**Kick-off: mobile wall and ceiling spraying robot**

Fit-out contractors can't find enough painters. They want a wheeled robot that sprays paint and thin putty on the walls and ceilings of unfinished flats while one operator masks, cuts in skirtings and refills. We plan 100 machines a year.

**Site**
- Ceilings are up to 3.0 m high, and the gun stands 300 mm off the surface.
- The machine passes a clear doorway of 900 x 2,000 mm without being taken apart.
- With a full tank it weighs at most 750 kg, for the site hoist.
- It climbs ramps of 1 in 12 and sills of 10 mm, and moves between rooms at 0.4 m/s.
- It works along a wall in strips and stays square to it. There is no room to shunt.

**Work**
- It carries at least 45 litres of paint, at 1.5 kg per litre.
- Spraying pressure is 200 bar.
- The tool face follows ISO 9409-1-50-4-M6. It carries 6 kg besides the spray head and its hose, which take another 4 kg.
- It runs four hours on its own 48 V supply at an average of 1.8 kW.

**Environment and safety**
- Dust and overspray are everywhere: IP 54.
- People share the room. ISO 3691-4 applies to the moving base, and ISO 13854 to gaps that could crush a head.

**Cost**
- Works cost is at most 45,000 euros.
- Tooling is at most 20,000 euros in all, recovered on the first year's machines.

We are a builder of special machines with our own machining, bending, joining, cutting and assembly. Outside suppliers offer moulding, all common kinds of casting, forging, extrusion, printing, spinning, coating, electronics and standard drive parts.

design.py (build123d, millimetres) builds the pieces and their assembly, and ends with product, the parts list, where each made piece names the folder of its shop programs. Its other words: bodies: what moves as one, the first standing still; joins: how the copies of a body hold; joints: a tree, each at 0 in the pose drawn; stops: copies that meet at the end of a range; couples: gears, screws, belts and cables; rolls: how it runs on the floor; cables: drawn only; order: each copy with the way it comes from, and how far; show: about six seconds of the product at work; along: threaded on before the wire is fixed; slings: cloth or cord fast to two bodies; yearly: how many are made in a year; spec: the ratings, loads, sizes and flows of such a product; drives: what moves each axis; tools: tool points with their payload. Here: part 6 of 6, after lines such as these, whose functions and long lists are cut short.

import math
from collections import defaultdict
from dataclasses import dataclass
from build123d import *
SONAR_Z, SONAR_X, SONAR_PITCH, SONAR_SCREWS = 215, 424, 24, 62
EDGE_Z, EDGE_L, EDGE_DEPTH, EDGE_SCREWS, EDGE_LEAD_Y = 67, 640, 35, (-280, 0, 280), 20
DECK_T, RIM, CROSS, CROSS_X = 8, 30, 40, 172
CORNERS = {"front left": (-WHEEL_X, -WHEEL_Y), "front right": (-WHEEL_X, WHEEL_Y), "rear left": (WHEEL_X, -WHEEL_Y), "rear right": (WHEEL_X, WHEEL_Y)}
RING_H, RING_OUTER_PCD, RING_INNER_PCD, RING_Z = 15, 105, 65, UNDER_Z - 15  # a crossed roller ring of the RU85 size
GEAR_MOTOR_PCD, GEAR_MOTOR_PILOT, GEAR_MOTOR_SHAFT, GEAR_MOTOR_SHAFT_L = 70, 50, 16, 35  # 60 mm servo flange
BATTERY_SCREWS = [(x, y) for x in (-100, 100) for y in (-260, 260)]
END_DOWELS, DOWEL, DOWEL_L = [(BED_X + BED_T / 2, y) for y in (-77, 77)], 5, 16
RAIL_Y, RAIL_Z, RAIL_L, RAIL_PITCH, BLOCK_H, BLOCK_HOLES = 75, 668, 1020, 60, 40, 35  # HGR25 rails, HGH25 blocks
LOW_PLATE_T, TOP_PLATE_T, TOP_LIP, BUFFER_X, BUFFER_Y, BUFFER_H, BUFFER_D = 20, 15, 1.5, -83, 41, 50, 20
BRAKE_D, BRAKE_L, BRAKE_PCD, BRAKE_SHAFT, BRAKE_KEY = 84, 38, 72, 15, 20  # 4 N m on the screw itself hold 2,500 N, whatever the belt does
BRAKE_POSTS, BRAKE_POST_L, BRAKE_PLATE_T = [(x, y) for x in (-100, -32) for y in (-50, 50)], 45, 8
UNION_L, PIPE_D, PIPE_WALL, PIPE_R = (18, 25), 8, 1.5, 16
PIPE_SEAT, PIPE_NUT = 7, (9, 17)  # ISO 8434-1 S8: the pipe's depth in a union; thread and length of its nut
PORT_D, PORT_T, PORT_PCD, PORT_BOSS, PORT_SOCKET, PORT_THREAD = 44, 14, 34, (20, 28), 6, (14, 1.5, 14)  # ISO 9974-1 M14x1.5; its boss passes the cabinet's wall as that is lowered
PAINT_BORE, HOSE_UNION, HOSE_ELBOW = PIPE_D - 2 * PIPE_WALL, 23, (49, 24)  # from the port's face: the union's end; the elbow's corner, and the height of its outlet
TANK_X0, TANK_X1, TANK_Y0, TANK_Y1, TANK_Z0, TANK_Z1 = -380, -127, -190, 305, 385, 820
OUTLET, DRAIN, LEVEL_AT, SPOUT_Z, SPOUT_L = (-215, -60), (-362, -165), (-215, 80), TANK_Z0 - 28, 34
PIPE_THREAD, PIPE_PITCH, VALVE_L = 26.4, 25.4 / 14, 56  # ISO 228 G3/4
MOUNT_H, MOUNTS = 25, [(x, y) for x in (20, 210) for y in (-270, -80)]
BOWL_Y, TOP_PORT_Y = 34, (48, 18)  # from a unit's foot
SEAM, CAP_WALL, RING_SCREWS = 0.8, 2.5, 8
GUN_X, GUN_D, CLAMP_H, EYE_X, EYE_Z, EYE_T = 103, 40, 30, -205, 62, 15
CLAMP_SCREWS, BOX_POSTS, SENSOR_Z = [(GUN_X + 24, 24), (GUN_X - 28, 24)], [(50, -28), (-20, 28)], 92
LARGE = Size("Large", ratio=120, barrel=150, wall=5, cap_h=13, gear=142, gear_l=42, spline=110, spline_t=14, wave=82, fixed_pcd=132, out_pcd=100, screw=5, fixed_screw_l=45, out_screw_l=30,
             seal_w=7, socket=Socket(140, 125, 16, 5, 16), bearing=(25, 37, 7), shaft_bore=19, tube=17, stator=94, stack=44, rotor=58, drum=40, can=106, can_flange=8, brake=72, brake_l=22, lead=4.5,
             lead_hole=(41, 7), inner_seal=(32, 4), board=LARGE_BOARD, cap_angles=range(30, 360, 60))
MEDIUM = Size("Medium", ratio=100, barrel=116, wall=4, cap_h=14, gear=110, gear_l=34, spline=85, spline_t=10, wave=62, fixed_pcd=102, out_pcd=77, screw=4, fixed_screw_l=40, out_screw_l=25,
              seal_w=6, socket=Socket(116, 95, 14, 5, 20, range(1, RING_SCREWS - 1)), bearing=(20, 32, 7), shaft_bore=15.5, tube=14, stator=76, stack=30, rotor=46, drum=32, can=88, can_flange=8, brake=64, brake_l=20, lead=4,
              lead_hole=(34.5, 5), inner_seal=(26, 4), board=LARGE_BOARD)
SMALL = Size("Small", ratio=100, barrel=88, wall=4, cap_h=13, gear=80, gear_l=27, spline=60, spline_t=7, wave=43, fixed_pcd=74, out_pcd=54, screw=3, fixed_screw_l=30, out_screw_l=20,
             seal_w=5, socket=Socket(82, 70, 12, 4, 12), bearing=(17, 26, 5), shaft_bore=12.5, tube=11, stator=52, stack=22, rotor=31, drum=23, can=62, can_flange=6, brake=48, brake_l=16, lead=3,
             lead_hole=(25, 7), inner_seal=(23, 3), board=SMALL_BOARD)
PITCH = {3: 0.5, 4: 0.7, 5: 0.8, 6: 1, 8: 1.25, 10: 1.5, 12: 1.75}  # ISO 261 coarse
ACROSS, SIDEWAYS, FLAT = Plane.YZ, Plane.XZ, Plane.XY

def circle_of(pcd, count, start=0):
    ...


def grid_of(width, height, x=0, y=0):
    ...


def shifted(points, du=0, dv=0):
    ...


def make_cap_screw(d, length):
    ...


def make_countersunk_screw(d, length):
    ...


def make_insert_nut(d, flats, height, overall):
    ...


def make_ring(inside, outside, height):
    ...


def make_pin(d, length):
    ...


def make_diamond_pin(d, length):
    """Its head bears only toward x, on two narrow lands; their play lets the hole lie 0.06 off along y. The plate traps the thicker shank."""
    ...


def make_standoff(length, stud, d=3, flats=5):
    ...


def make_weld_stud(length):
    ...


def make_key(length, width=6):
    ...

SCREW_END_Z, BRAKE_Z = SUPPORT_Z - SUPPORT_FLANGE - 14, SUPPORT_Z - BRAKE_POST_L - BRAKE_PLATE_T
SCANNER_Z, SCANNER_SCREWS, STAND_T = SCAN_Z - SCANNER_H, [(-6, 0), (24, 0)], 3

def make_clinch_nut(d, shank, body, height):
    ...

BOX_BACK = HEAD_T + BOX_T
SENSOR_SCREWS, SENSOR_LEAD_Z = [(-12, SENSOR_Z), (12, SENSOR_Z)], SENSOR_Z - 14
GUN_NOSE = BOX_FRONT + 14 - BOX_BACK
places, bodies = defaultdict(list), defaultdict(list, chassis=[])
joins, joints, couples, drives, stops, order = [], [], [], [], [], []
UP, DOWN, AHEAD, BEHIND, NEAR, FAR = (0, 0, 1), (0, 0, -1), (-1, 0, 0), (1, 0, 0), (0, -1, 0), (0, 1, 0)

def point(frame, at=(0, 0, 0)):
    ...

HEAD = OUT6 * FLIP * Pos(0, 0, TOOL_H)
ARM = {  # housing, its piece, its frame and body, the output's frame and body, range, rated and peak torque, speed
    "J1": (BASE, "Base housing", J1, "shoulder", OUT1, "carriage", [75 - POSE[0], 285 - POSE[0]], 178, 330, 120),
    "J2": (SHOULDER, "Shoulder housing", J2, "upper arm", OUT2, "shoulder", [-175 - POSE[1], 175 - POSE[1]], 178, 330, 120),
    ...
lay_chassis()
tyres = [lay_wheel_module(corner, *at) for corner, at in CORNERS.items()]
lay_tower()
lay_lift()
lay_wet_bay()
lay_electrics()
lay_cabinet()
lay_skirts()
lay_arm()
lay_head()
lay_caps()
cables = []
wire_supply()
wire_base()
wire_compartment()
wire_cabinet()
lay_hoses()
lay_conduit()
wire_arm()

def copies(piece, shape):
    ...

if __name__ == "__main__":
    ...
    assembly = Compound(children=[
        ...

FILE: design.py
        *copies("Cap screw M4x16", make_cap_screw(4, 16)),  # Cap screw M4x16
        *copies("Cap screw M4x25", make_cap_screw(4, 25)),  # Cap screw M4x25
        *copies("Cap screw M4x40", make_cap_screw(4, 40)),  # Cap screw M4x40
        *copies("Cap screw M5x14", make_cap_screw(5, 14)),  # Cap screw M5x14
        *copies("Cap screw M5x18", make_cap_screw(5, 18)),  # Cap screw M5x18
        *copies("Cap screw M5x20", make_cap_screw(5, 20)),  # Cap screw M5x20
        *copies("Cap screw M5x25", make_cap_screw(5, 25)),  # Cap screw M5x25
        *copies("Cap screw M5x30", make_cap_screw(5, 30)),  # Cap screw M5x30
        *copies("Cap screw M5x35", make_cap_screw(5, 35)),  # Cap screw M5x35
        *copies("Cap screw M5x45", make_cap_screw(5, 45)),  # Cap screw M5x45
        *copies("Cap screw M5x50", make_cap_screw(5, 50)),  # Cap screw M5x50
        *copies("Cap screw M6x10", make_cap_screw(6, 10)),  # Cap screw M6x10
        *copies("Cap screw M6x12", make_cap_screw(6, 12)),  # Cap screw M6x12
        *copies("Cap screw M6x14", make_cap_screw(6, 14)),  # Cap screw M6x14
        *copies("Cap screw M6x18", make_cap_screw(6, 18)),  # Cap screw M6x18
        *copies("Cap screw M6x20", make_cap_screw(6, 20)),  # Cap screw M6x20
        *copies("Cap screw M6x25", make_cap_screw(6, 25)),  # Cap screw M6x25
        *copies("Cap screw M6x30", make_cap_screw(6, 30)),  # Cap screw M6x30
        *copies("Cap screw M6x35", make_cap_screw(6, 35)),  # Cap screw M6x35
        *copies("Cap screw M8x20", make_cap_screw(8, 20)),  # Cap screw M8x20
        *copies("Cap screw M8x25", make_cap_screw(8, 25)),  # Cap screw M8x25
        *copies("Cap screw M12x40", make_cap_screw(12, 40)),  # Cap screw M12x40
        *copies("Clinch nut M5", make_clinch_nut(5, 6.4, 8.7, 2)),  # Clinch nut M5
        *copies("Clinch nut M6", make_clinch_nut(6, 8.7, 11, 4)),  # Clinch nut M6
        *copies("Countersunk screw M4x12", make_countersunk_screw(4, 12)),  # Countersunk screw M4x12
        *copies("Countersunk screw M5x16", make_countersunk_screw(5, 16)),  # Countersunk screw M5x16
        *copies("Countersunk screw M5x20", make_countersunk_screw(5, 20)),  # Countersunk screw M5x20
        *copies("Countersunk screw M10x30", make_countersunk_screw(10, 30)),  # Countersunk screw M10x30
        *copies("Countersunk screw M10x35", make_countersunk_screw(10, 35)),  # Countersunk screw M10x35
        *copies("Key 5x5x20", make_key(BRAKE_KEY, 5)),  # Key 5x5x20
        *copies("Key 6x6x18", make_key(18)),  # Key 6x6x18
        *copies("Key 6x6x36", make_key(36)),  # Key 6x6x36
        *copies("Key 6x6x40", make_key(40)),  # Key 6x6x40
        *copies("Nut M4", make_insert_nut(4, 7, 3.2, 5)),  # Nut M4
        *copies("Nut M5", make_insert_nut(5, 8, 4.7, 6.2)),  # Nut M5
        *copies("Nut M6", make_insert_nut(6, 10, 5.2, 7)),  # Nut M6
        *copies("Nut M10", make_insert_nut(10, 16, 8.4, 11.4)),  # Nut M10
        *copies("Nut M12", make_insert_nut(12, 18, 10.8, 14.4)),  # Nut M12
        *copies("Pin 5x16", make_pin(DOWEL, DOWEL_L)),  # Pin 5x16
        *copies("Diamond pin 5x16", make_diamond_pin(DOWEL, DOWEL_L)),  # Diamond pin 5x16
        *copies("Pin 6x14", make_pin(6, 14)),  # Pin 6x14
        *copies("Pin 6x16", make_pin(6, 16)),  # Pin 6x16
        *copies("Standoff M3x5", make_standoff(5, 5)),  # Standoff M3x5
        *copies("Standoff M3x24", make_standoff(24, 6)),  # Standoff M3x24
        *copies("Standoff M3x28", make_standoff(28, 6)),  # Standoff M3x28
        *copies("Standoff M3x30", make_standoff(30, 6)),  # Standoff M3x30
        *copies("Washer M5", make_ring(5.3, 10, 1)),  # Washer M5
        *copies("Washer M6", make_ring(6.4, 12, 1.6)),  # Washer M6
        *copies("Weld stud M5x12", make_weld_stud(12)),  # Weld stud M5x12
        *copies("Weld stud M5x20", make_weld_stud(20)),  # Weld stud M5x20
        *copies("Weld stud M5x25", make_weld_stud(25)),  # Weld stud M5x25
        *copies("Weld stud M5x35", make_weld_stud(35)),  # Weld stud M5x35
    ])

ORANGE, SLATE, ARM_WHITE, CAP_BLUE = "#ee8f22 paint", "#3c4058 paint", "#c6c9d6 paint", "#b0bbd8 paint"


def made(folder, material, finish):
    return {"folder": folder, "material": material, "finish": finish}


def bought(name, grams, finish, material="steel", **more):
    return {"bought": name, "grams": grams, "finish": finish, "material": material, **more}


def threads(d, low, high, points=((0, 0),), plane=FLAT, male=False, pitch=None):
    return [{"male": male, "d": d, "pitch": pitch or PITCH[d], "from": point(plane.location, (u, v, low)), "to": point(plane.location, (u, v, high))} for u, v in points]


product = {
    "name": "Mobile wall and ceiling spraying robot",
    "yearly": 100,
    "pieces": {
        "Deck": made("deck", "mild steel S235", "#2b2d33 paint"),
        "Side rim": made("side_rim", "mild steel S235", "#2b2d33 paint"),
        "End rim": made("end_rim", "mild steel S235", "#2b2d33 paint"),
        "Cross tube": made("cross_tube", "mild steel S235", "#2b2d33 paint"),
        "Battery tray": made("battery_tray", "mild steel S235", "#2b2d33 paint"),
        "Battery sill": made("battery_sill", "mild steel S235", "#2b2d33 paint"),
        "Post": made("post", "mild steel S235", "#2b2d33 paint"),
        "Scanner hanger": made("scanner_hanger", "mild steel S235", "#2b2d33 paint"),
        "Earth lug": bought("crimped ring lug M5 for two earth leads", 4, "tin", "copper"),
        "Earth strap": bought("conductive rubber earthing strap 25 x 3 with copper core and eyelet", 25, "black rubber", "rubber"),
        "Fork top": made("fork_top", "structural steel S355", "zinc steel"),
        "Drive cheek": made("drive_cheek", "structural steel S355", "zinc steel"),
        "Idle cheek": made("idle_cheek", "structural steel S355", "zinc steel"),
        "Wheel gear motor": bought("servo motor 48 V 400 W with encoder and brake 1.3 N m, on planetary gearbox 25:1 with taper roller output bearings for 3,000 N", 2900, "black paint", "aluminium", threads=threads(5, 0, -12, circle_of(GEAR_MOTOR_PCD, 4, 45))),
        "Wheel motor shaft": bought("servo motor 48 V 400 W with encoder and brake 1.3 N m, on planetary gearbox 25:1 with taper roller output bearings for 3,000 N", 80, "steel"),
        "Axle": made("axle", "steel C45", "blackened steel"),
        "Wheel hub": bought("drive wheel 200 x 50, antistatic elastic solid rubber on a keyed iron hub", 2500, "#55585e paint", "cast iron"),
        "Tyre": bought("drive wheel 200 x 50, antistatic elastic solid rubber on a keyed iron hub", 1000, "black rubber", "rubber NR"),
        "Flange unit": bought("sealed flange bearing unit UCFL204, bore 20", 330, "#3a5a4a paint", "cast iron"),
        "Flange unit insert": bought("sealed flange bearing unit UCFL204, bore 20", 120, "steel"),
        "Spacer ring": bought("spacer sleeve 20 x 25 x 9", 12, "zinc steel"),
        "Wheel pulley": bought("8M pulley 44 teeth with hub 40 long, keyed bore 20", 1400, "steel"),
        "End washer": bought("large washer ISO 7093 M8", 6, "zinc steel"),
        "Drive pulley": bought("8M pulley 22 teeth, keyed bore 16", 370, "steel"),
        "Drive belt": bought("toothed belt 8M-544-21, polyurethane with carbon cords", 55, "black rubber", "rubber"),
        "Belt guard": made("belt_guard", "steel DC01", "#2b2d33 paint"),
        "Guard side": made("guard_side", "steel DC01", "#2b2d33 paint"),
        "Steering pulley": bought("8M pulley 64 teeth with flange hub, hard anodised", 1200, "aluminium", "aluminium"),
        "Slewing ring outer": bought("sealed crossed roller bearing 55 x 120 x 15, outer ring tapped", 600, "steel", threads=threads(5, RING_H, 0, circle_of(RING_OUTER_PCD, RING_SCREWS))),
        "Slewing ring inner": bought("sealed crossed roller bearing 55 x 120 x 15, outer ring tapped", 400, "steel"),
        "Ring housing": made("ring_housing", "steel C45", "zinc steel"),
        "Pivot grommet": bought("push-in rubber grommet 20 x 4", 2, "black rubber", "rubber EPDM"),
        "Steering bracket": made("steering_bracket", "mild steel S235", "zinc steel"),
        "Steering gear motor": bought("servo motor 48 V 200 W with absolute encoder, on planetary gearbox 25:1 with taper roller output bearings for 3,000 N", 2100, "black paint", "aluminium", threads=threads(5, 0, -12, circle_of(GEAR_MOTOR_PCD, 4, 45))),
        "Steering motor shaft": bought("servo motor 48 V 200 W with absolute encoder, on planetary gearbox 25:1 with taper roller output bearings for 3,000 N", 80, "steel"),
        "Steering pinion": bought("8M pulley 22 teeth, keyed bore 16", 370, "steel"),
        "Steering belt": bought("toothed belt 8M-720-21, polyurethane with carbon cords", 70, "black rubber", "rubber"),
        "Tower foot": made("tower_foot", "mild steel S235", "#2b2d33 paint"),
        "Left upright": made("left_upright", "mild steel S235", "#2b2d33 paint"),
        "Right upright": made("right_upright", "mild steel S235", "#2b2d33 paint"),
        "Tower tie": made("tower_tie", "mild steel S235", "#2b2d33 paint"),
        "Tower rib": made("tower_rib", "mild steel S235", "#2b2d33 paint"),
        "Loop anchor": made("loop_anchor", "mild steel S235", "#2b2d33 paint"),
        "Lift bed": made("lift_bed", "aluminium 6061-T6", "aluminium"),
        "Rail": bought("profile rail HGR25 x 1020 with HGH25 blocks", 3300, "steel"),
        "Limit switch": bought("inductive safety limit switch 24 V, two channels, range 4", 20, "yellow plastic", "PBT"),
        "Rail block": bought("profile rail HGR25 x 1020 with HGH25 blocks", 510, "steel", threads=threads(6, -BLOCK_H, 8 - BLOCK_H, grid_of(BLOCK_HOLES, BLOCK_HOLES), ACROSS)),
        "Low plate": made("low_plate", "aluminium 6061-T6", "aluminium"),
        "Screw support": bought("fixed support unit FK20 with paired angular contact bearings 7204", 620, "blackened steel"),
        "Support sleeve": bought("fixed support unit FK20 with paired angular contact bearings 7204", 180, "steel"),
        "Ball screw": bought("ball screw 25 x 10 with flange nut", 4000, "steel", threads=threads(20, SCREW_END_Z, SCREW_END_Z + 15, male=True, pitch=1)),
        "Ball nut": bought("ball screw 25 x 10 with flange nut", 620, "steel"),
        "Nut block": made("nut_block", "aluminium 6061-T6", "aluminium"),
        "Switch flag": made("switch_flag", "mild steel S235", "zinc steel"),
        "Lock nut": bought("bearing lock nut M20x1", 40, "blackened steel", threads=threads(20, 0, 11, pitch=1)),
        "Brake post": bought("steel hexagon spacer M6 x 45, male and female", 30, "zinc steel", threads=threads(6, 0, -12, male=True) + threads(6, BRAKE_POST_L, BRAKE_POST_L - 12)),
        "Brake plate": made("brake_plate", "aluminium 6061-T6", "aluminium"),
        "Screw brake": bought("spring brake 24 V 20 W, 4 N m, with incremental encoder", 900, "blackened steel"),
        "Screw brake disc": bought("spring brake 24 V 20 W, 4 N m, with incremental encoder", 110, "steel"),
        "Carriage": made("carriage", "aluminium 6061-T6", "aluminium"),
        "Stop bar": made("stop_bar", "aluminium 6061-T6", "aluminium"),
        "Loop bracket": made("loop_bracket", "mild steel S235", "zinc steel"),
        "Top plate": made("top_plate", "aluminium 6061-T6", "aluminium"),
        "Outer ring 6004": {"bought": "BEARING 6004"},
        "Inner ring 6004": {"bought": "BEARING 6004"},
        "Buffer post": bought("steel hexagon spacer M6 x 30, male and female", 34, "zinc steel", threads=threads(6, 0, -12, male=True) + threads(6, BUFFER_H - BUFFER_D, BUFFER_H - BUFFER_D - 12)),
        "Buffer": bought("polyurethane buffer 20 x 20 with M6 stud", 12, "black rubber", "polyurethane", threads=threads(6, 0, -10, male=True)),
        "Lift motor": bought("servo motor 48 V 750 W 2.4 N m with absolute encoder and brake 3.2 N m", 3300, "black paint", "aluminium"),
        "Lift motor shaft": bought("servo motor 48 V 750 W 2.4 N m with absolute encoder and brake 3.2 N m", 150, "steel"),
        "Lift pulley": bought("HTD 5M pulley 30 teeth, keyed bore 19", 90, "aluminium", "aluminium"),
        "Lift belt": bought("toothed belt HTD 350-5M-20", 28, "black rubber", "rubber"),
        "Loop gland": bought("cable gland M16x1.5, clamps 4 to 10", 9, "grey plastic", "PA6", threads=threads(16, 0, -10, male=True, pitch=1.5)),
        "Loop gland nut": bought("gland lock nut M16x1.5", 2, "grey plastic", "PA6", threads=threads(16, 0, 5, pitch=1.5)),
        "Bulkhead union": bought("bulkhead union S8 M16x1.5, 63 MPa", 60, "stainless steel", "stainless steel 316", threads=threads(16, 0, -UNION_L[1], male=True, pitch=1.5)),
        "Bulkhead union nut": bought("bulkhead lock nut M16x1.5", 10, "stainless steel", "stainless steel 316", threads=threads(16, 0, 6, pitch=1.5)),
        "Paint pipe": made("paint_pipe", "stainless steel 304", "stainless steel"),
        "Pipe nut": bought("union nut S8 M16x1.5 with cutting ring", 20, "stainless steel", "stainless steel 316", threads=threads(16, -PIPE_NUT[0], 0, pitch=1.5)),
        "Hose port": made("hose_port", "stainless steel 304", "stainless steel"),
        "Hose union": bought("stud union S8, stud M14x1.5 with sealing ring, 63 MPa", 45, "stainless steel", "stainless steel 316", threads=threads(PORT_THREAD[0], 0, -12, male=True, pitch=PORT_THREAD[1]) + threads(16, HOSE_UNION, 11, male=True, pitch=1.5)),
        "Hose elbow": bought("hose end, 90 degree swivel S8 M16x1.5, 63 MPa", 70, "blackened steel", "stainless steel 316", threads=threads(16, HOSE_UNION - PIPE_NUT[0], HOSE_UNION, pitch=1.5)),
        "Cable clip": bought("saddle clip DIN 72571 for cable 9", 4, "zinc steel"),
        "Lower bellows": bought("pleated way cover 228 x 700, 36 pleats of 15, coated fabric 0.5", 350, "#16161c fabric", "fabric"),
        "Upper bellows": bought("pleated way cover 228 x 700, 23 pleats of 20, coated fabric 0.5", 300, "#101016 fabric", "fabric"),
        "Deck grommet": bought("push-in rubber grommet 44 x 8", 8, "black rubber", "rubber EPDM"),
        "Rubber mount": bought("rubber mount 36 x 25, M8", 55, "black rubber", "rubber", threads=threads(8, 0, -DECK_T, male=True) + threads(8, MOUNT_H, MOUNT_H - 12)),
        "Drip tray": made("drip_tray", "stainless steel 304", "stainless steel"),
        "Tray end": made("tray_end", "stainless steel 304", "stainless steel"),
        "Pump": bought("airless piston pump 25 MPa with brushless motor 48 V 2 kW", 48000, "#2f62a8 paint"),
        "Filter bracket": made("filter_bracket", "mild steel S235", "zinc steel"),
        "Suction strainer": bought("suction strainer G3/4, 30 mesh", 1100, "stainless steel", "stainless steel 304", threads=threads(PIPE_THREAD, 20, 6, [(-BOWL_Y, 0)], ACROSS, pitch=PIPE_PITCH)),
        "Pressure filter": bought("manifold filter 35 MPa, 60 mesh, with pressure transducer", 2100, "stainless steel", "stainless steel 304"),
        "Dump valve": bought("prime and dump valve 35 MPa, normally open, solenoid 24 V 18 W, with relief at 25 MPa and hand knob", 1400, "stainless steel", "stainless steel 304"),
        "Ball valve": bought("ball valve G3/4 male with hose tail 19", 190, "stainless steel", "stainless steel 304", threads=threads(PIPE_THREAD, 0, -12, male=True, pitch=PIPE_PITCH)),
        "Filter tray": made("filter_tray", "stainless steel 304", "stainless steel"),
        "Filter tray end": made("filter_tray_end", "stainless steel 304", "stainless steel"),
        "Tank body": made("tank_body", "stainless steel 304", "stainless steel"),
        "Tank end": made("tank_end", "stainless steel 304", "stainless steel"),
        "Tank top": made("tank_top", "stainless steel 304", "stainless steel"),
        "Tank neck": made("tank_neck", "stainless steel 304", "stainless steel"),
        "Tank outlet": bought("weld-on tank outlet elbow G3/4", 260, "stainless steel", "stainless steel 304", threads=threads(PIPE_THREAD, SPOUT_L, SPOUT_L - 14, [(0, SPOUT_Z - TANK_Z0)], ACROSS, pitch=PIPE_PITCH)),
        "Tank foot": made("tank_foot", "stainless steel 304", "stainless steel"),
        "Return elbow": bought("weld-on elbow with hose tail 10", 40, "stainless steel", "stainless steel 304"),
        "Level sensor": bought("stick-on ultrasonic level sensor 24 V", 40, "black plastic", "ABS"),
        "Tank cap": bought("vented drop-on cap 180", 110, "black plastic", "HDPE"),
        "Scanner stand": made("scanner_stand", "mild steel S235", "zinc steel"),
        "Laser scanner": bought("safety laser scanner 80 x 80 x 86, 24 V 4 W, PL d, switched fields, two safe outputs and scan data by Ethernet", 600, "black plastic", "PC", threads=threads(5, 0, 10, SCANNER_SCREWS)),
        "Bulkhead": made("bulkhead", "galvanised steel DX51D", "zinc steel"),
        "Riser entry": bought("push-in cable entry of slit EPDM foam, 52 x 80", 12, "black rubber", "foam"),
        "Electrical plate": made("electrical_plate", "aluminium 5052-H32", "aluminium"),
        "Plate entry": bought("push-in cable entry of slit EPDM foam, 110 x 26", 12, "black rubber", "foam"),
        "Edge seal": bought("self-adhesive EPDM foam strip 6 x 4", 25, "black rubber", "foam"),
        "Computer": bought("fanless industrial computer 24 V 45 W with gyroscope and Wi-Fi", 2600, "#44474d paint", "aluminium"),
        "Safety controller": bought("two-channel safety controller 24 V 6 W", 600, "yellow plastic", "PC"),
        "Network switch": bought("Ethernet switch 24 V 4 W, 12 ports", 450, "#44474d paint", "aluminium"),
        "Converter": bought("DC-DC converter 48 V to 24 V 15 A", 1100, "aluminium", "aluminium"),
        "Arm controller": bought("arm controller 48 V 40 A with CAN master, braking resistor and two-channel zone monitor PL d", 6500, "#b8bcc4 paint", "aluminium"),
        "Pump drive": bought("brushless motor drive 48 V 60 A", 2800, "black paint", "aluminium"),
        "Wheel drive": bought("two-axis servo drive 48 V, 2 x 30 A peak, with brake output, safe torque off, safely limited speed and safe direction", 1100, "black paint", "aluminium"),
        "Lift drive": bought("servo drive 48 V 60 A peak with brake output, safe torque off and safely limited speed", 1400, "black paint", "aluminium"),
        "Fuse": bought("fuse holder with fuse 80 V 150 A", 180, "black plastic", "PC"),
        "Isolator": bought("battery isolator switch 48 V 200 A", 420, "red plastic", "PC"),
        "Contactor": bought("DC contactor 150 A, coil 24 V with suppressor and precharge resistor", 480, "#d8d8d0 plastic", "PC"),
        "Terminal block": bought("fused distribution block 48 V and 24 V", 520, "grey plastic", "PC"),
        "Cabinet front": made("cabinet_front", "steel DC01", ORANGE),
        "Lower cabinet front": made("lower_cabinet_front", "steel DC01", ORANGE),
        "Ball corner 35": bought("weld-in ball corner R20 x 1.5, 35 long", 11, "#ee8f22 paint", "steel DC01"),
        "Near frame": made("near_frame", "steel DC01", ORANGE),
        "Far frame": made("far_frame", "steel DC01", ORANGE),
        "Roof": made("roof", "steel DC01", SLATE),
        "Stay": made("stay", "mild steel S235", ORANGE),
        "Sill": made("sill", "steel DC01", ORANGE),
        "Cabinet back": made("cabinet_back", "steel DC01", ORANGE),
        "Lower cabinet back": made("lower_cabinet_back", "steel DC01", ORANGE),
        "Control door": made("control_door", "steel DC01", SLATE),
        "Hinge leaf": bought("concealed weld-on hinge, pin 5", 20, "zinc steel", "mild steel S235"),
        "Hinge bracket": bought("concealed weld-on hinge, pin 5", 25, "zinc steel", "mild steel S235"),
        "Foot tab": made("foot_tab", "mild steel S235", ORANGE),
        "Control door jamb": made("control_door_jamb", "steel DC01", ORANGE),
        "Hinge gutter": made("hinge_gutter", "steel DC01", ORANGE),
        "Gutter end": made("gutter_end", "mild steel S235", ORANGE),
        "Control door seal": bought("self-adhesive EPDM V lip seal 10 x 6", 49, "black rubber", "rubber EPDM"),
        "Rope eye": bought("crimped eye M5 for wire rope 3", 4, "zinc steel"),
        "Vent mat": bought("self-adhesive filter mat G3, 440 x 220 x 10", 25, "#18181c fabric", "felt"),
        "Latch": bought("flush swing-handle latch with quarter-turn detent", 90, "#15151a plastic", "zinc", threads=threads(4, -14, -4, [(0, 20)])),
        "Latch cam 70": bought("flush swing-handle latch with quarter-turn detent", 23, "zinc steel"),
        "Latch clamp": bought("latch stirrup 30", 12, "zinc steel"),
        "Screen": bought("7 inch touch panel 24 V 8 W", 620, "#2c2e44 plastic", "ABS", threads=threads(4, -34, -24, [(0, -40), (0, 40)])),
        "Screen glass": bought("7 inch touch panel 24 V 8 W", 40, "#85849c plastic", "glass"),
        "Screen clamp": bought("touch panel stirrup 184", 60, "zinc steel"),
        "Button plate": made("button_plate", "aluminium 5052-H32", "#17181e paint"),
        "Stop disc": bought("emergency stop disc 60 for a 22 mm button", 3, "#e2cf2c plastic", "PVC"),
        "Key switch": bought("key switch 22 mm, 24 V", 50, "chrome", "PA6", threads=threads(22, 0, -22, male=True, pitch=1)),
        "Ring nut": bought("ring nut M22x1", 4, "black plastic", "PA6", threads=threads(22, 0, 6, pitch=1)),
        "Start button": bought("push button 22 mm, green, 24 V", 50, "#17705c plastic", "PA6", threads=threads(22, 0, -22, male=True, pitch=1)),
        "Pause button": bought("push button 22 mm, red, 24 V", 50, "#a82440 plastic", "PA6", threads=threads(22, 0, -22, male=True, pitch=1)),
        "Fault lamp": bought("pilot lamp with buzzer 22 mm, 24 V 0.5 W", 50, "#d8d848 plastic", "PA6", threads=threads(22, 0, -22, male=True, pitch=1)),
        "Stop button": bought("emergency stop button 22 mm, two contacts", 50, "#d8303c plastic", "PA6", threads=threads(22, 0, -22, male=True, pitch=1)),
        "Antenna": bought("puck antenna 2.4 and 5 GHz", 90, "#30323e plastic", "ASA", threads=threads(22, 0, -14, male=True, pitch=1)),
        "Strip diffuser": made("strip_diffuser", "acrylic", "#f6b4ff plastic"),
        "Long light bar": bought("LED light bar 490, violet, 24 V 7 W", 90, "aluminium", "aluminium"),
        "Fan": bought("filter fan 120 mm, 24 V 6 W", 260, "black plastic", "PBT"),
        "Side panel": made("side_panel", "steel DC01", ORANGE),
        "Side panel spacer": made("side_panel_spacer", "free-cutting steel 11SMnPb30", "zinc steel"),
        "Lock lug": made("lock_lug", "mild steel S235", ORANGE),
        "Service panel": made("service_panel", "steel DC01", SLATE),
        "Hood front": made("hood_front", "steel DC01", ORANGE),
        "Ball corner 26": bought("weld-in ball corner R20 x 1.5, 26 long", 8, "#ee8f22 paint", "steel DC01"),
        "Hood": made("hood", "steel DC01", ORANGE),
        "Hood back": made("hood_back", "steel DC01", ORANGE),
        "Stop cup": made("stop_cup", "mild steel S235", ORANGE),
        "Pump hatch": made("pump_hatch", "steel DC01", ORANGE),
        "Tank lid": made("tank_lid", "steel DC01", ORANGE),
        "Pump hatch jamb": made("pump_hatch_jamb", "steel DC01", ORANGE),
        "Pump hatch seal": bought("self-adhesive EPDM foam tape 10 x 3", 4, "black rubber", "foam"),
        "Tank lid jamb": made("tank_lid_jamb", "steel DC01", ORANGE),
        "Tank lid seal": bought("self-adhesive EPDM foam tape 10 x 3", 5, "black rubber", "foam"),
        "Lid switch": bought("inductive safety switch 24 V, PL d, two channels", 40, "yellow plastic", "PBT"),
        "Latch cam 46": bought("flush swing-handle latch with quarter-turn detent", 15, "zinc steel"),
        "Upper front panel": made("upper_front_panel", "steel DC01", SLATE),
        "Upper front panel spacer": made("upper_front_panel_spacer", "mild steel S235", "zinc steel"),
        "Lower front panel": made("lower_front_panel", "steel DC01", SLATE),
        "Lower front panel spacer": made("lower_front_panel_spacer", "mild steel S235", "zinc steel"),
        "Corner diffuser": made("corner_diffuser", "acrylic", "#f6b4ff plastic"),
        "Short light bar": bought("LED light bar 176, violet, 24 V 3 W", 35, "aluminium", "aluminium"),
        "Battery": bought("lithium iron phosphate battery 48 V 173 Ah with BMS, protection, thermistor and charging socket", 70000, "#30507a paint", threads=threads(8, 0, 16, BATTERY_SCREWS)),
        "Battery plug": bought("latching right-angle battery plug, 8 mm, 200 A, touch-proof", 60, "orange plastic", "PA6"),
        "Rear skirt": made("rear_skirt", "steel DC01", SLATE),
        "Battery hatch jamb": made("battery_hatch_jamb", "steel DC01", SLATE),
        "Battery hatch seal": bought("self-adhesive EPDM foam tape 10 x 3", 1, "black rubber", "foam"),
        "Sonar": bought("twin ultrasonic safety sensor 24 V, two channels", 45, "#22242e plastic", "ABS", threads=threads(3, 0, -8, circle_of(SONAR_SCREWS, 2, 90))),
        "Front skirt": made("front_skirt", "steel DC01", SLATE),
        "Ledge": made("ledge", "steel DC01", SLATE),
        "Battery hatch": made("battery_hatch", "steel DC01", SLATE),
        "Latch cam 52": bought("flush swing-handle latch with quarter-turn detent", 17, "zinc steel"),
        "Contact edge": bought("safety contact edge 640 x 35 on its carrier rail, switching after 6, with 18 of overtravel", 560, "#4a4e66 rubber", "rubber EPDM", threads=threads(5, 0, -9, [(y, 0) for y in EDGE_SCREWS], ACROSS)),
        "Front band": made("front_band", "steel DC01", SLATE),
        "Rear band": made("rear_band", "steel DC01", SLATE),
        "Face plate": made("face_plate", "mild steel S235", ORANGE),
        "Shelf": made("shelf", "mild steel S235", ORANGE),
        "Gusset": made("gusset", "mild steel S235", ORANGE),
        "Lead grommet": bought("push-in rubber grommet 10 x 10", 1, "black rubber", "rubber EPDM"),
        "Cable grommet": bought("push-in rubber grommet 20 x 10", 3, "black rubber", "rubber EPDM"),
        "Arm foot": made("arm_foot", "aluminium 6061-T6", ARM_WHITE),
        "Arm socket": bought("keyed circular connector M23, 2 x 40 A and 4 signal contacts, IP 67", 45, "nickel", "brass", threads=threads(20, 0, -12, male=True, pitch=1.5) + threads(23, 20, 10, male=True, pitch=1)),
        "Arm plug": bought("right-angle cable plug M23, 2 x 40 A and 4 signal contacts, IP 67", 110, "nickel", "brass", threads=threads(23, 11, 20, pitch=1)),
        "Base housing": made("base_housing", "aluminium A356", ARM_WHITE),
        "Large motor housing": made("large_motor_housing", "aluminium 6061-T6", "aluminium"),
        "Outer ring 6805": {"bought": "BEARING 6805"},
        "Inner ring 6805": {"bought": "BEARING 6805"},
        "Large stator": bought("frameless servo motor 94 mm, 48 V 900 W", 1000, "copper"),
        "Large rotor shaft": made("large_rotor_shaft", "alloy steel 42CrMo4", "steel"),
        "Large rotor": bought("frameless servo motor 94 mm, 48 V 900 W", 330, "nickel"),
        "Large rear plate": made("large_rear_plate", "aluminium 6061-T6", "aluminium"),
        "Large brake": bought("spring brake 24 V, 4 N m", 480, "blackened steel"),
        "Large brake disc": bought("spring brake 24 V, 4 N m", 60, "steel"),
        "Large motor encoder ring": bought("magnetic encoder ring, motor side, size 32", 16, "#4a3a30 plastic"),
        "Large wave generator": bought("strain wave gear SHG-32-120, size 32, ratio 120", 520, "steel"),
        "Large gear spacer": made("large_gear_spacer", "steel C45", "steel"),
        "Large brake spacer": made("large_brake_spacer", "steel C45", "steel"),
        "Circlip 25": bought("circlip DIN 471 25 x 1.2", 1.9, "blackened steel", "spring steel", flexible=True),
        "Large flexspline": bought("strain wave gear SHG-32-120, size 32, ratio 120", 210, "steel"),
        "Large output bearing outer": bought("crossed roller bearing 86 x 142 x 25 with centring spigot", 1250, "steel"),
        "Large output bearing inner": bought("crossed roller bearing 86 x 142 x 25 with centring spigot", 900, "steel", threads=threads(LARGE.screw, LARGE.race_z, LARGE.race_z + 12, circle_of(LARGE.out_pcd, RING_SCREWS))),
        "Large circular spline": bought("strain wave gear SHG-32-120, size 32, ratio 120", 480, "steel"),
        "Large output flange": made("large_output_flange", "aluminium 6061-T6", "aluminium"),
        "Large inner seal": bought("rotary lip seal 25 x 32 x 4", 2, "#50525c rubber", "rubber FKM"),
        "Large cable tube": made("large_cable_tube", "stainless steel 304", "stainless steel"),
        "Large lip seal": bought("rotary lip seal 125 x 142 x 7", 22, "#50525c rubber", "rubber NBR"),
        "Large output encoder ring": bought("magnetic absolute encoder ring, output side, size 32", 6, "#4a3a30 plastic"),
        "Large read head": bought("two-track encoder read head 3.3 V, size 32", 26, "#1c5a34 plastic", "FR4"),
        "Large guide bush": bought("dry plain bush 16 x 18 x 4", 0.3, "#d8cfa0 plastic", "acetal (POM)"),
        "Large driver board": made("large_driver_board", "FR4", "green"),
        "Large O-ring": {"bought": "ORING 144.5x1.5"},
        "Large cap": made("large_cap", "PA12", CAP_BLUE),
        "Sealing washer": bought("bonded sealing washer M3", 0.15, "zinc steel"),
        "Shoulder housing": made("shoulder_housing", "aluminium A356", ARM_WHITE),
        "Upper tube": made("upper_tube", "aluminium 6061-T6", "#b4b4c2 paint"),
        "Elbow housing": made("elbow_housing", "aluminium A356", ARM_WHITE),
        "Medium motor housing": made("medium_motor_housing", "aluminium 6061-T6", "aluminium"),
        "Outer ring 6804": {"bought": "BEARING 6804"},
        "Inner ring 6804": {"bought": "BEARING 6804"},
        "Medium stator": bought("frameless servo motor 76 mm, 48 V 450 W", 520, "copper"),
        "Medium rotor shaft": made("medium_rotor_shaft", "alloy steel 42CrMo4", "steel"),
        "Medium rotor": bought("frameless servo motor 76 mm, 48 V 450 W", 170, "nickel"),
        "Medium rear plate": made("medium_rear_plate", "aluminium 6061-T6", "aluminium"),
        "Medium brake": bought("spring brake 24 V, 2 N m", 330, "blackened steel"),
        "Medium brake disc": bought("spring brake 24 V, 2 N m", 45, "steel"),
        "Medium motor encoder ring": bought("magnetic encoder ring, motor side, size 25", 12, "#4a3a30 plastic"),
        "Medium wave generator": bought("strain wave gear SHG-25-100, size 25, ratio 100", 240, "steel"),
        "Medium gear spacer": made("medium_gear_spacer", "steel C45", "steel"),
        "Medium brake spacer": made("medium_brake_spacer", "steel C45", "steel"),
        "Circlip 20": bought("circlip DIN 471 20 x 1.2", 1.3, "blackened steel", "spring steel", flexible=True),
        "Medium flexspline": bought("strain wave gear SHG-25-100, size 25, ratio 100", 120, "steel"),
        "Medium output bearing outer": bought("crossed roller bearing 66 x 110 x 21 with centring spigot", 620, "steel"),
        "Medium output bearing inner": bought("crossed roller bearing 66 x 110 x 21 with centring spigot", 420, "steel", threads=threads(MEDIUM.screw, MEDIUM.race_z, MEDIUM.race_z + 12, circle_of(MEDIUM.out_pcd, RING_SCREWS))),
        "Medium circular spline": bought("strain wave gear SHG-25-100, size 25, ratio 100", 210, "steel"),
        "Medium output flange": made("medium_output_flange", "aluminium 6061-T6", "aluminium"),
        "Medium inner seal": bought("rotary lip seal 20 x 26 x 4", 1.5, "#50525c rubber", "rubber FKM"),
        "Medium cable tube": made("medium_cable_tube", "stainless steel 304", "stainless steel"),
        "Medium lip seal": bought("rotary lip seal 95 x 110 x 6", 15, "#50525c rubber", "rubber NBR"),
        "Medium output encoder ring": bought("magnetic absolute encoder ring, output side, size 25", 5, "#4a3a30 plastic"),
        "Medium read head": bought("two-track encoder read head 3.3 V, size 25", 19, "#1c5a34 plastic", "FR4"),
        "Medium guide bush": bought("dry plain bush 13 x 15 x 4", 0.3, "#d8cfa0 plastic", "acetal (POM)"),
        "Medium O-ring": {"bought": "ORING 110.5x1.5"},
        "Medium cap": made("medium_cap", "PA12", CAP_BLUE),
        "Forearm elbow": made("forearm_elbow", "aluminium A356", ARM_WHITE),
        "Forearm tube": made("forearm_tube", "aluminium 6061-T6", "#b4b4c2 paint"),
        "Wrist housing": made("wrist_housing", "aluminium A356", ARM_WHITE),
        "Small motor housing": made("small_motor_housing", "aluminium 6061-T6", "aluminium"),
        "Outer ring 6803": {"bought": "BEARING 6803"},
        "Inner ring 6803": {"bought": "BEARING 6803"},
        "Small stator": bought("frameless servo motor 52 mm, 48 V 180 W", 170, "copper"),
        "Small rotor shaft": made("small_rotor_shaft", "alloy steel 42CrMo4", "steel"),
        "Small rotor": bought("frameless servo motor 52 mm, 48 V 180 W", 55, "nickel"),
        "Small rear plate": made("small_rear_plate", "aluminium 6061-T6", "aluminium"),
        "Small brake": bought("spring brake 24 V, 0.6 N m", 140, "blackened steel"),
        "Small brake disc": bought("spring brake 24 V, 0.6 N m", 22, "steel"),
        "Small motor encoder ring": bought("magnetic encoder ring, motor side, size 17", 8, "#4a3a30 plastic"),
        "Small wave generator": bought("strain wave gear SHG-17-100, size 17, ratio 100", 90, "steel"),
        "Small gear spacer": made("small_gear_spacer", "steel C45", "steel"),
        "Small brake spacer": made("small_brake_spacer", "steel C45", "steel"),
        "Circlip 17": bought("circlip DIN 471 17 x 1", 0.8, "blackened steel", "spring steel", flexible=True),
        "Small flexspline": bought("strain wave gear SHG-17-100, size 17, ratio 100", 55, "steel"),
        "Small output bearing outer": bought("crossed roller bearing 47 x 80 x 17 with centring spigot", 250, "steel"),
        "Small output bearing inner": bought("crossed roller bearing 47 x 80 x 17 with centring spigot", 150, "steel", threads=threads(SMALL.screw, SMALL.race_z, SMALL.race_z + 12, circle_of(SMALL.out_pcd, RING_SCREWS))),
        "Small circular spline": bought("strain wave gear SHG-17-100, size 17, ratio 100", 70, "steel"),
        "Small output flange": made("small_output_flange", "aluminium 6061-T6", "aluminium"),
        "Small inner seal": bought("rotary lip seal 17 x 23 x 3", 1, "#50525c rubber", "rubber FKM"),
        "Small cable tube": made("small_cable_tube", "stainless steel 304", "stainless steel"),
        "Small lip seal": bought("rotary lip seal 70 x 80 x 5", 7, "#50525c rubber", "rubber NBR"),
        "Small output encoder ring": bought("magnetic absolute encoder ring, output side, size 17", 3, "#4a3a30 plastic"),

        "Small read head": bought("two-track encoder read head 3.3 V, size 17", 11, "#1c5a34 plastic", "FR4"),
        "Small guide bush": bought("dry plain bush 10 x 12 x 4", 0.3, "#d8cfa0 plastic", "acetal (POM)"),
        "Small driver board": made("small_driver_board", "FR4", "green"),
        "Small O-ring": {"bought": "ORING 82.5x1.5"},
        "Small cap": made("small_cap", "PA12", CAP_BLUE),
        "Tool flange": made("tool_flange", "aluminium 6061-T6", "aluminium"),
        "Flange bush": bought("sealing cable bush for hole 14 and cable 3", 1.3, "black rubber", "rubber EPDM"),
        "Pilot ring": made("pilot_ring", "aluminium 6061-T6", "aluminium"),
        "Upper holder": made("upper_holder", "PA12", "#6c6e84 plastic"),
        "Upper band": bought("worm-drive band clip 9 mm for a tube of 92", 25, "#23232c paint", "stainless steel 304", flexible=True),
        "Forearm holder": made("forearm_holder", "PA12", "#6c6e84 plastic"),
        "Forearm band": bought("worm-drive band clip 9 mm for a tube of 76", 25, "#23232c paint", "stainless steel 304", flexible=True),
        "Head plate": made("head_plate", "aluminium 6061-T6", "aluminium"),
        "Conduit eye": made("conduit_eye", "aluminium 6061-T6", "#3a3a46 paint"),
        "Conduit elbow": bought("conduit elbow gland M32 for conduit 28", 60, "#c4c4d0 plastic", "PA6", threads=threads(32, 0, -EYE_T - 10, male=True, pitch=1.5)),
        "Gland nut": bought("lock nut M32x1.5", 8, "#c4c4d0 plastic", "PA6", threads=threads(32, 0, 7, pitch=1.5)),
        "Head box": made("head_box", "aluminium 5052-H32", ORANGE),
        "Sensor bush": bought("sealing cable bush for hole 7 and cable 3", 0.15, "black rubber", "rubber EPDM"),
        "Box grommet": bought("push-in rubber grommet 14 x 3", 1, "black rubber", "rubber EPDM"),
        "Inlet grommet": bought("push-in rubber grommet 36 x 3", 4, "black rubber", "rubber EPDM"),
        "Range sensor": bought("laser range sensor 12 to 60 V, 2 W, CAN with termination", 80, "#d0d4e4 plastic", "PBT", threads=threads(4, 0, 11, shifted(SENSOR_SCREWS, 0, -SENSOR_Z), ACROSS)),
        "Gun clamp": made("gun_clamp", "aluminium 6061-T6", "aluminium"),
        "Gun": bought("automatic airless spray gun 25 MPa with solenoid 24 V 12 W", 900, "stainless steel", "stainless steel 304", threads=threads(22.2, GUN_NOSE, GUN_NOSE - 14, male=True, pitch=25.4 / 14)),
        "Box post": made("box_post", "aluminium 6061-T6", "aluminium"),
        "Head cover": made("head_cover", "aluminium 5052-H32", ORANGE),
        "Head cheek": made("head_cheek", "aluminium 5052-H32", ORANGE),
        "Tip guard": bought("tip guard 7/8-14 with reversible carbide tip 0.48", 110, "#dcdce4 plastic", "stainless steel 304", threads=threads(22.2, -11, 0, pitch=25.4 / 14)),
        "Button screw M3x5": {"bought": "ISO7380 M3x5"},
        "Button screw M3x8": {"bought": "ISO7380 M3x8"},
        "Button screw M4x8": {"bought": "ISO7380 M4x8"},
        "Button screw M4x10": {"bought": "ISO7380 M4x10"},
        "Button screw M4x12": {"bought": "ISO7380 M4x12"},
        "Button screw M4x35": {"bought": "ISO7380 M4x35"},
        "Button screw M5x8": {"bought": "ISO7380 M5x8"},
        "Button screw M5x10": {"bought": "ISO7380 M5x10"},
        "Button screw M5x12": {"bought": "ISO7380 M5x12"},
        "Button screw M6x10": {"bought": "ISO7380 M6x10"},
        "Button screw M6x16": {"bought": "ISO7380 M6x16"},
        "Button screw M8x16": {"bought": "ISO7380 M8x16"},
        "Button screw M8x20": {"bought": "ISO7380 M8x20"},
        "Cap screw M3x12": {"bought": "ISO4762 M3x12"},
        "Cap screw M3x14": {"bought": "ISO4762 M3x14"},
        "Cap screw M3x20": {"bought": "ISO4762 M3x20"},
        "Cap screw M3x25": {"bought": "ISO4762 M3x25"},
        "Cap screw M3x30": {"bought": "ISO4762 M3x30"},
        "Cap screw M4x16": {"bought": "ISO4762 M4x16"},
        "Cap screw M4x25": {"bought": "ISO4762 M4x25"},
        "Cap screw M4x40": {"bought": "ISO4762 M4x40"},
        "Cap screw M5x14": {"bought": "ISO4762 M5x14"},
        "Cap screw M5x18": {"bought": "ISO4762 M5x18"},
        "Cap screw M5x20": {"bought": "ISO4762 M5x20"},
        "Cap screw M5x25": {"bought": "ISO4762 M5x25"},
        "Cap screw M5x30": {"bought": "ISO4762 M5x30"},
        "Cap screw M5x35": {"bought": "ISO4762 M5x35"},
        "Cap screw M5x45": {"bought": "ISO4762 M5x45"},
        "Cap screw M5x50": {"bought": "ISO4762 M5x50"},
        "Cap screw M6x10": {"bought": "ISO4762 M6x10"},
        "Cap screw M6x12": {"bought": "ISO4762 M6x12"},
        "Cap screw M6x14": {"bought": "ISO4762 M6x14"},
        "Cap screw M6x18": {"bought": "ISO4762 M6x18"},
        "Cap screw M6x20": {"bought": "ISO4762 M6x20"},
        "Cap screw M6x25": {"bought": "ISO4762 M6x25"},
        "Cap screw M6x30": {"bought": "ISO4762 M6x30"},
        "Cap screw M6x35": {"bought": "ISO4762 M6x35"},
        "Cap screw M8x20": {"bought": "ISO4762 M8x20"},
        "Cap screw M8x25": {"bought": "ISO4762 M8x25"},
        "Cap screw M12x40": {"bought": "ISO4762 M12x40"},
        "Clinch nut M5": {"bought": "CLINCH M5"},
        "Clinch nut M6": bought("self-clinching nut M6, hardened stainless, for stainless sheet", 2.3, "stainless steel", "stainless steel A286", threads=threads(6, 4, -0.9)),
        "Countersunk screw M4x12": {"bought": "ISO10642 M4x12"},
        "Countersunk screw M5x16": {"bought": "ISO10642 M5x16"},
        "Countersunk screw M5x20": {"bought": "ISO10642 M5x20"},
        "Countersunk screw M10x30": {"bought": "ISO10642 M10x30"},
        "Countersunk screw M10x35": {"bought": "ISO10642 M10x35"},
        "Key 5x5x20": bought("parallel key DIN 6885 A 5 x 5 x 20", 4, "steel"),
        "Key 6x6x18": bought("parallel key DIN 6885 A 6 x 6 x 18", 5, "steel"),
        "Key 6x6x36": bought("parallel key DIN 6885 A 6 x 6 x 36", 10, "steel"),
        "Key 6x6x40": bought("parallel key DIN 6885 A 6 x 6 x 40", 11, "steel"),
        "Nut M4": {"bought": "ISO10511 M4"},
        "Nut M5": {"bought": "ISO7040 M5"},
        "Nut M6": {"bought": "ISO7040 M6"},
        "Nut M10": {"bought": "ISO7040 M10"},
        "Nut M12": {"bought": "ISO7040 M12"},
        "Pin 5x16": {"bought": "ISO2338 5x16"},
        "Diamond pin 5x16": bought("diamond locating pin 5 x 16, head 4.96, shank 8 p6, hardened and ground", 4, "steel"),
        "Pin 6x14": {"bought": "ISO2338 6x14"},
        "Pin 6x16": {"bought": "ISO2338 6x16"},
        "Standoff M3x5": bought("hexagon standoff M3 x 5, male and female", 1, "brass", "brass", threads=threads(3, 0, -5, male=True) + threads(3, 5, 0.5)),
        "Standoff M3x24": bought("hexagon standoff M3 x 24, male and female", 4, "brass", "brass", threads=threads(3, 0, -6, male=True) + threads(3, 24, 18)),
        "Standoff M3x28": bought("hexagon standoff M3 x 28, male and female", 4, "brass", "brass", threads=threads(3, 0, -6, male=True) + threads(3, 28, 22)),
        "Standoff M3x30": bought("hexagon standoff M3 x 30, male and female", 5, "brass", "brass", threads=threads(3, 0, -6, male=True) + threads(3, 30, 24)),
        "Washer M5": {"bought": "ISO7089 M5"},
        "Washer M6": {"bought": "ISO7089 M6"},
        "Weld stud M5x12": bought("weld stud ISO 13918 PT M5 x 12", 2, "copper", "mild steel S235", threads=threads(5, 1, 12, male=True)),
        "Weld stud M5x20": bought("weld stud ISO 13918 PT M5 x 20", 3, "copper", "mild steel S235", threads=threads(5, 1, 20, male=True)),
        "Weld stud M5x25": bought("weld stud ISO 13918 PT M5 x 25", 4, "copper", "mild steel S235", threads=threads(5, 1, 25, male=True)),
        "Weld stud M5x35": bought("weld stud ISO 13918 PT M5 x 35", 6, "copper", "mild steel S235", threads=threads(5, 1, 35, male=True)),
    },
    "bodies": dict(bodies),
    "joins": joins,
    "joints": joints,
    "stops": stops,
    "couples": couples,
    "drives": drives,
    "tools": [{"on": "Tool flange-1", "at": point(HEAD), "payload_kg": 6}],  # the arm's 10 kg less head, conduit and hose
    "rolls": {"along": list(AHEAD), "wheels": tyres},
    # The bellows fold; it is the buffers that end the stroke
    "slings": [[name, "chassis", "carriage"] for name in ("Lower bellows-1", "Upper bellows-1")],
    "cables": cables,
    "order": order,
    "show": [
        {"move": {"roll": -500, "J1": -52}, "seconds": 1.1},
        {"move": {"J1": 55, "J5": -10}, "seconds": 1.2},
        {"move": {"lift": -180, "J2": 25, "J3": 25, "J4": 20}, "seconds": 0.9},
        {"move": {"lift": 60, "J2": 5, "J3": -35, "J4": -5, "J6": 40}, "seconds": 1.3},
        {"move": {f"{corner} steer": 90 for corner in CORNERS}, "seconds": 1},
        {"move": {"lift": 0, **{name: 0 for name in ARM}, **{f"{corner} steer": 0 for corner in CORNERS}}, "seconds": 1.2},
    ],
    # IP 54 is that of the arm and of the sealed electrics compartment, which the filter fans keep under slight pressure; the wet bay and the lift's slot are open to the air, and the fans' louvres are left off
    # The flow is the gun's stretch of the paint's way; before it lie hoses and bought units
    "spec": {"grams": 550000, "volts": 48, "watts": 1800, "run_hours": 4, "ip": 54,
             "flows": [{"of": "paint", "bar": 200, "in": point(HEAD, (GUN_X - 33, 0, BOX_BACK + 70)), "out": point(HEAD, (GUN_X, 0, BOX_BACK + GUN_NOSE + 18)), "bore": 0.48}]},
}
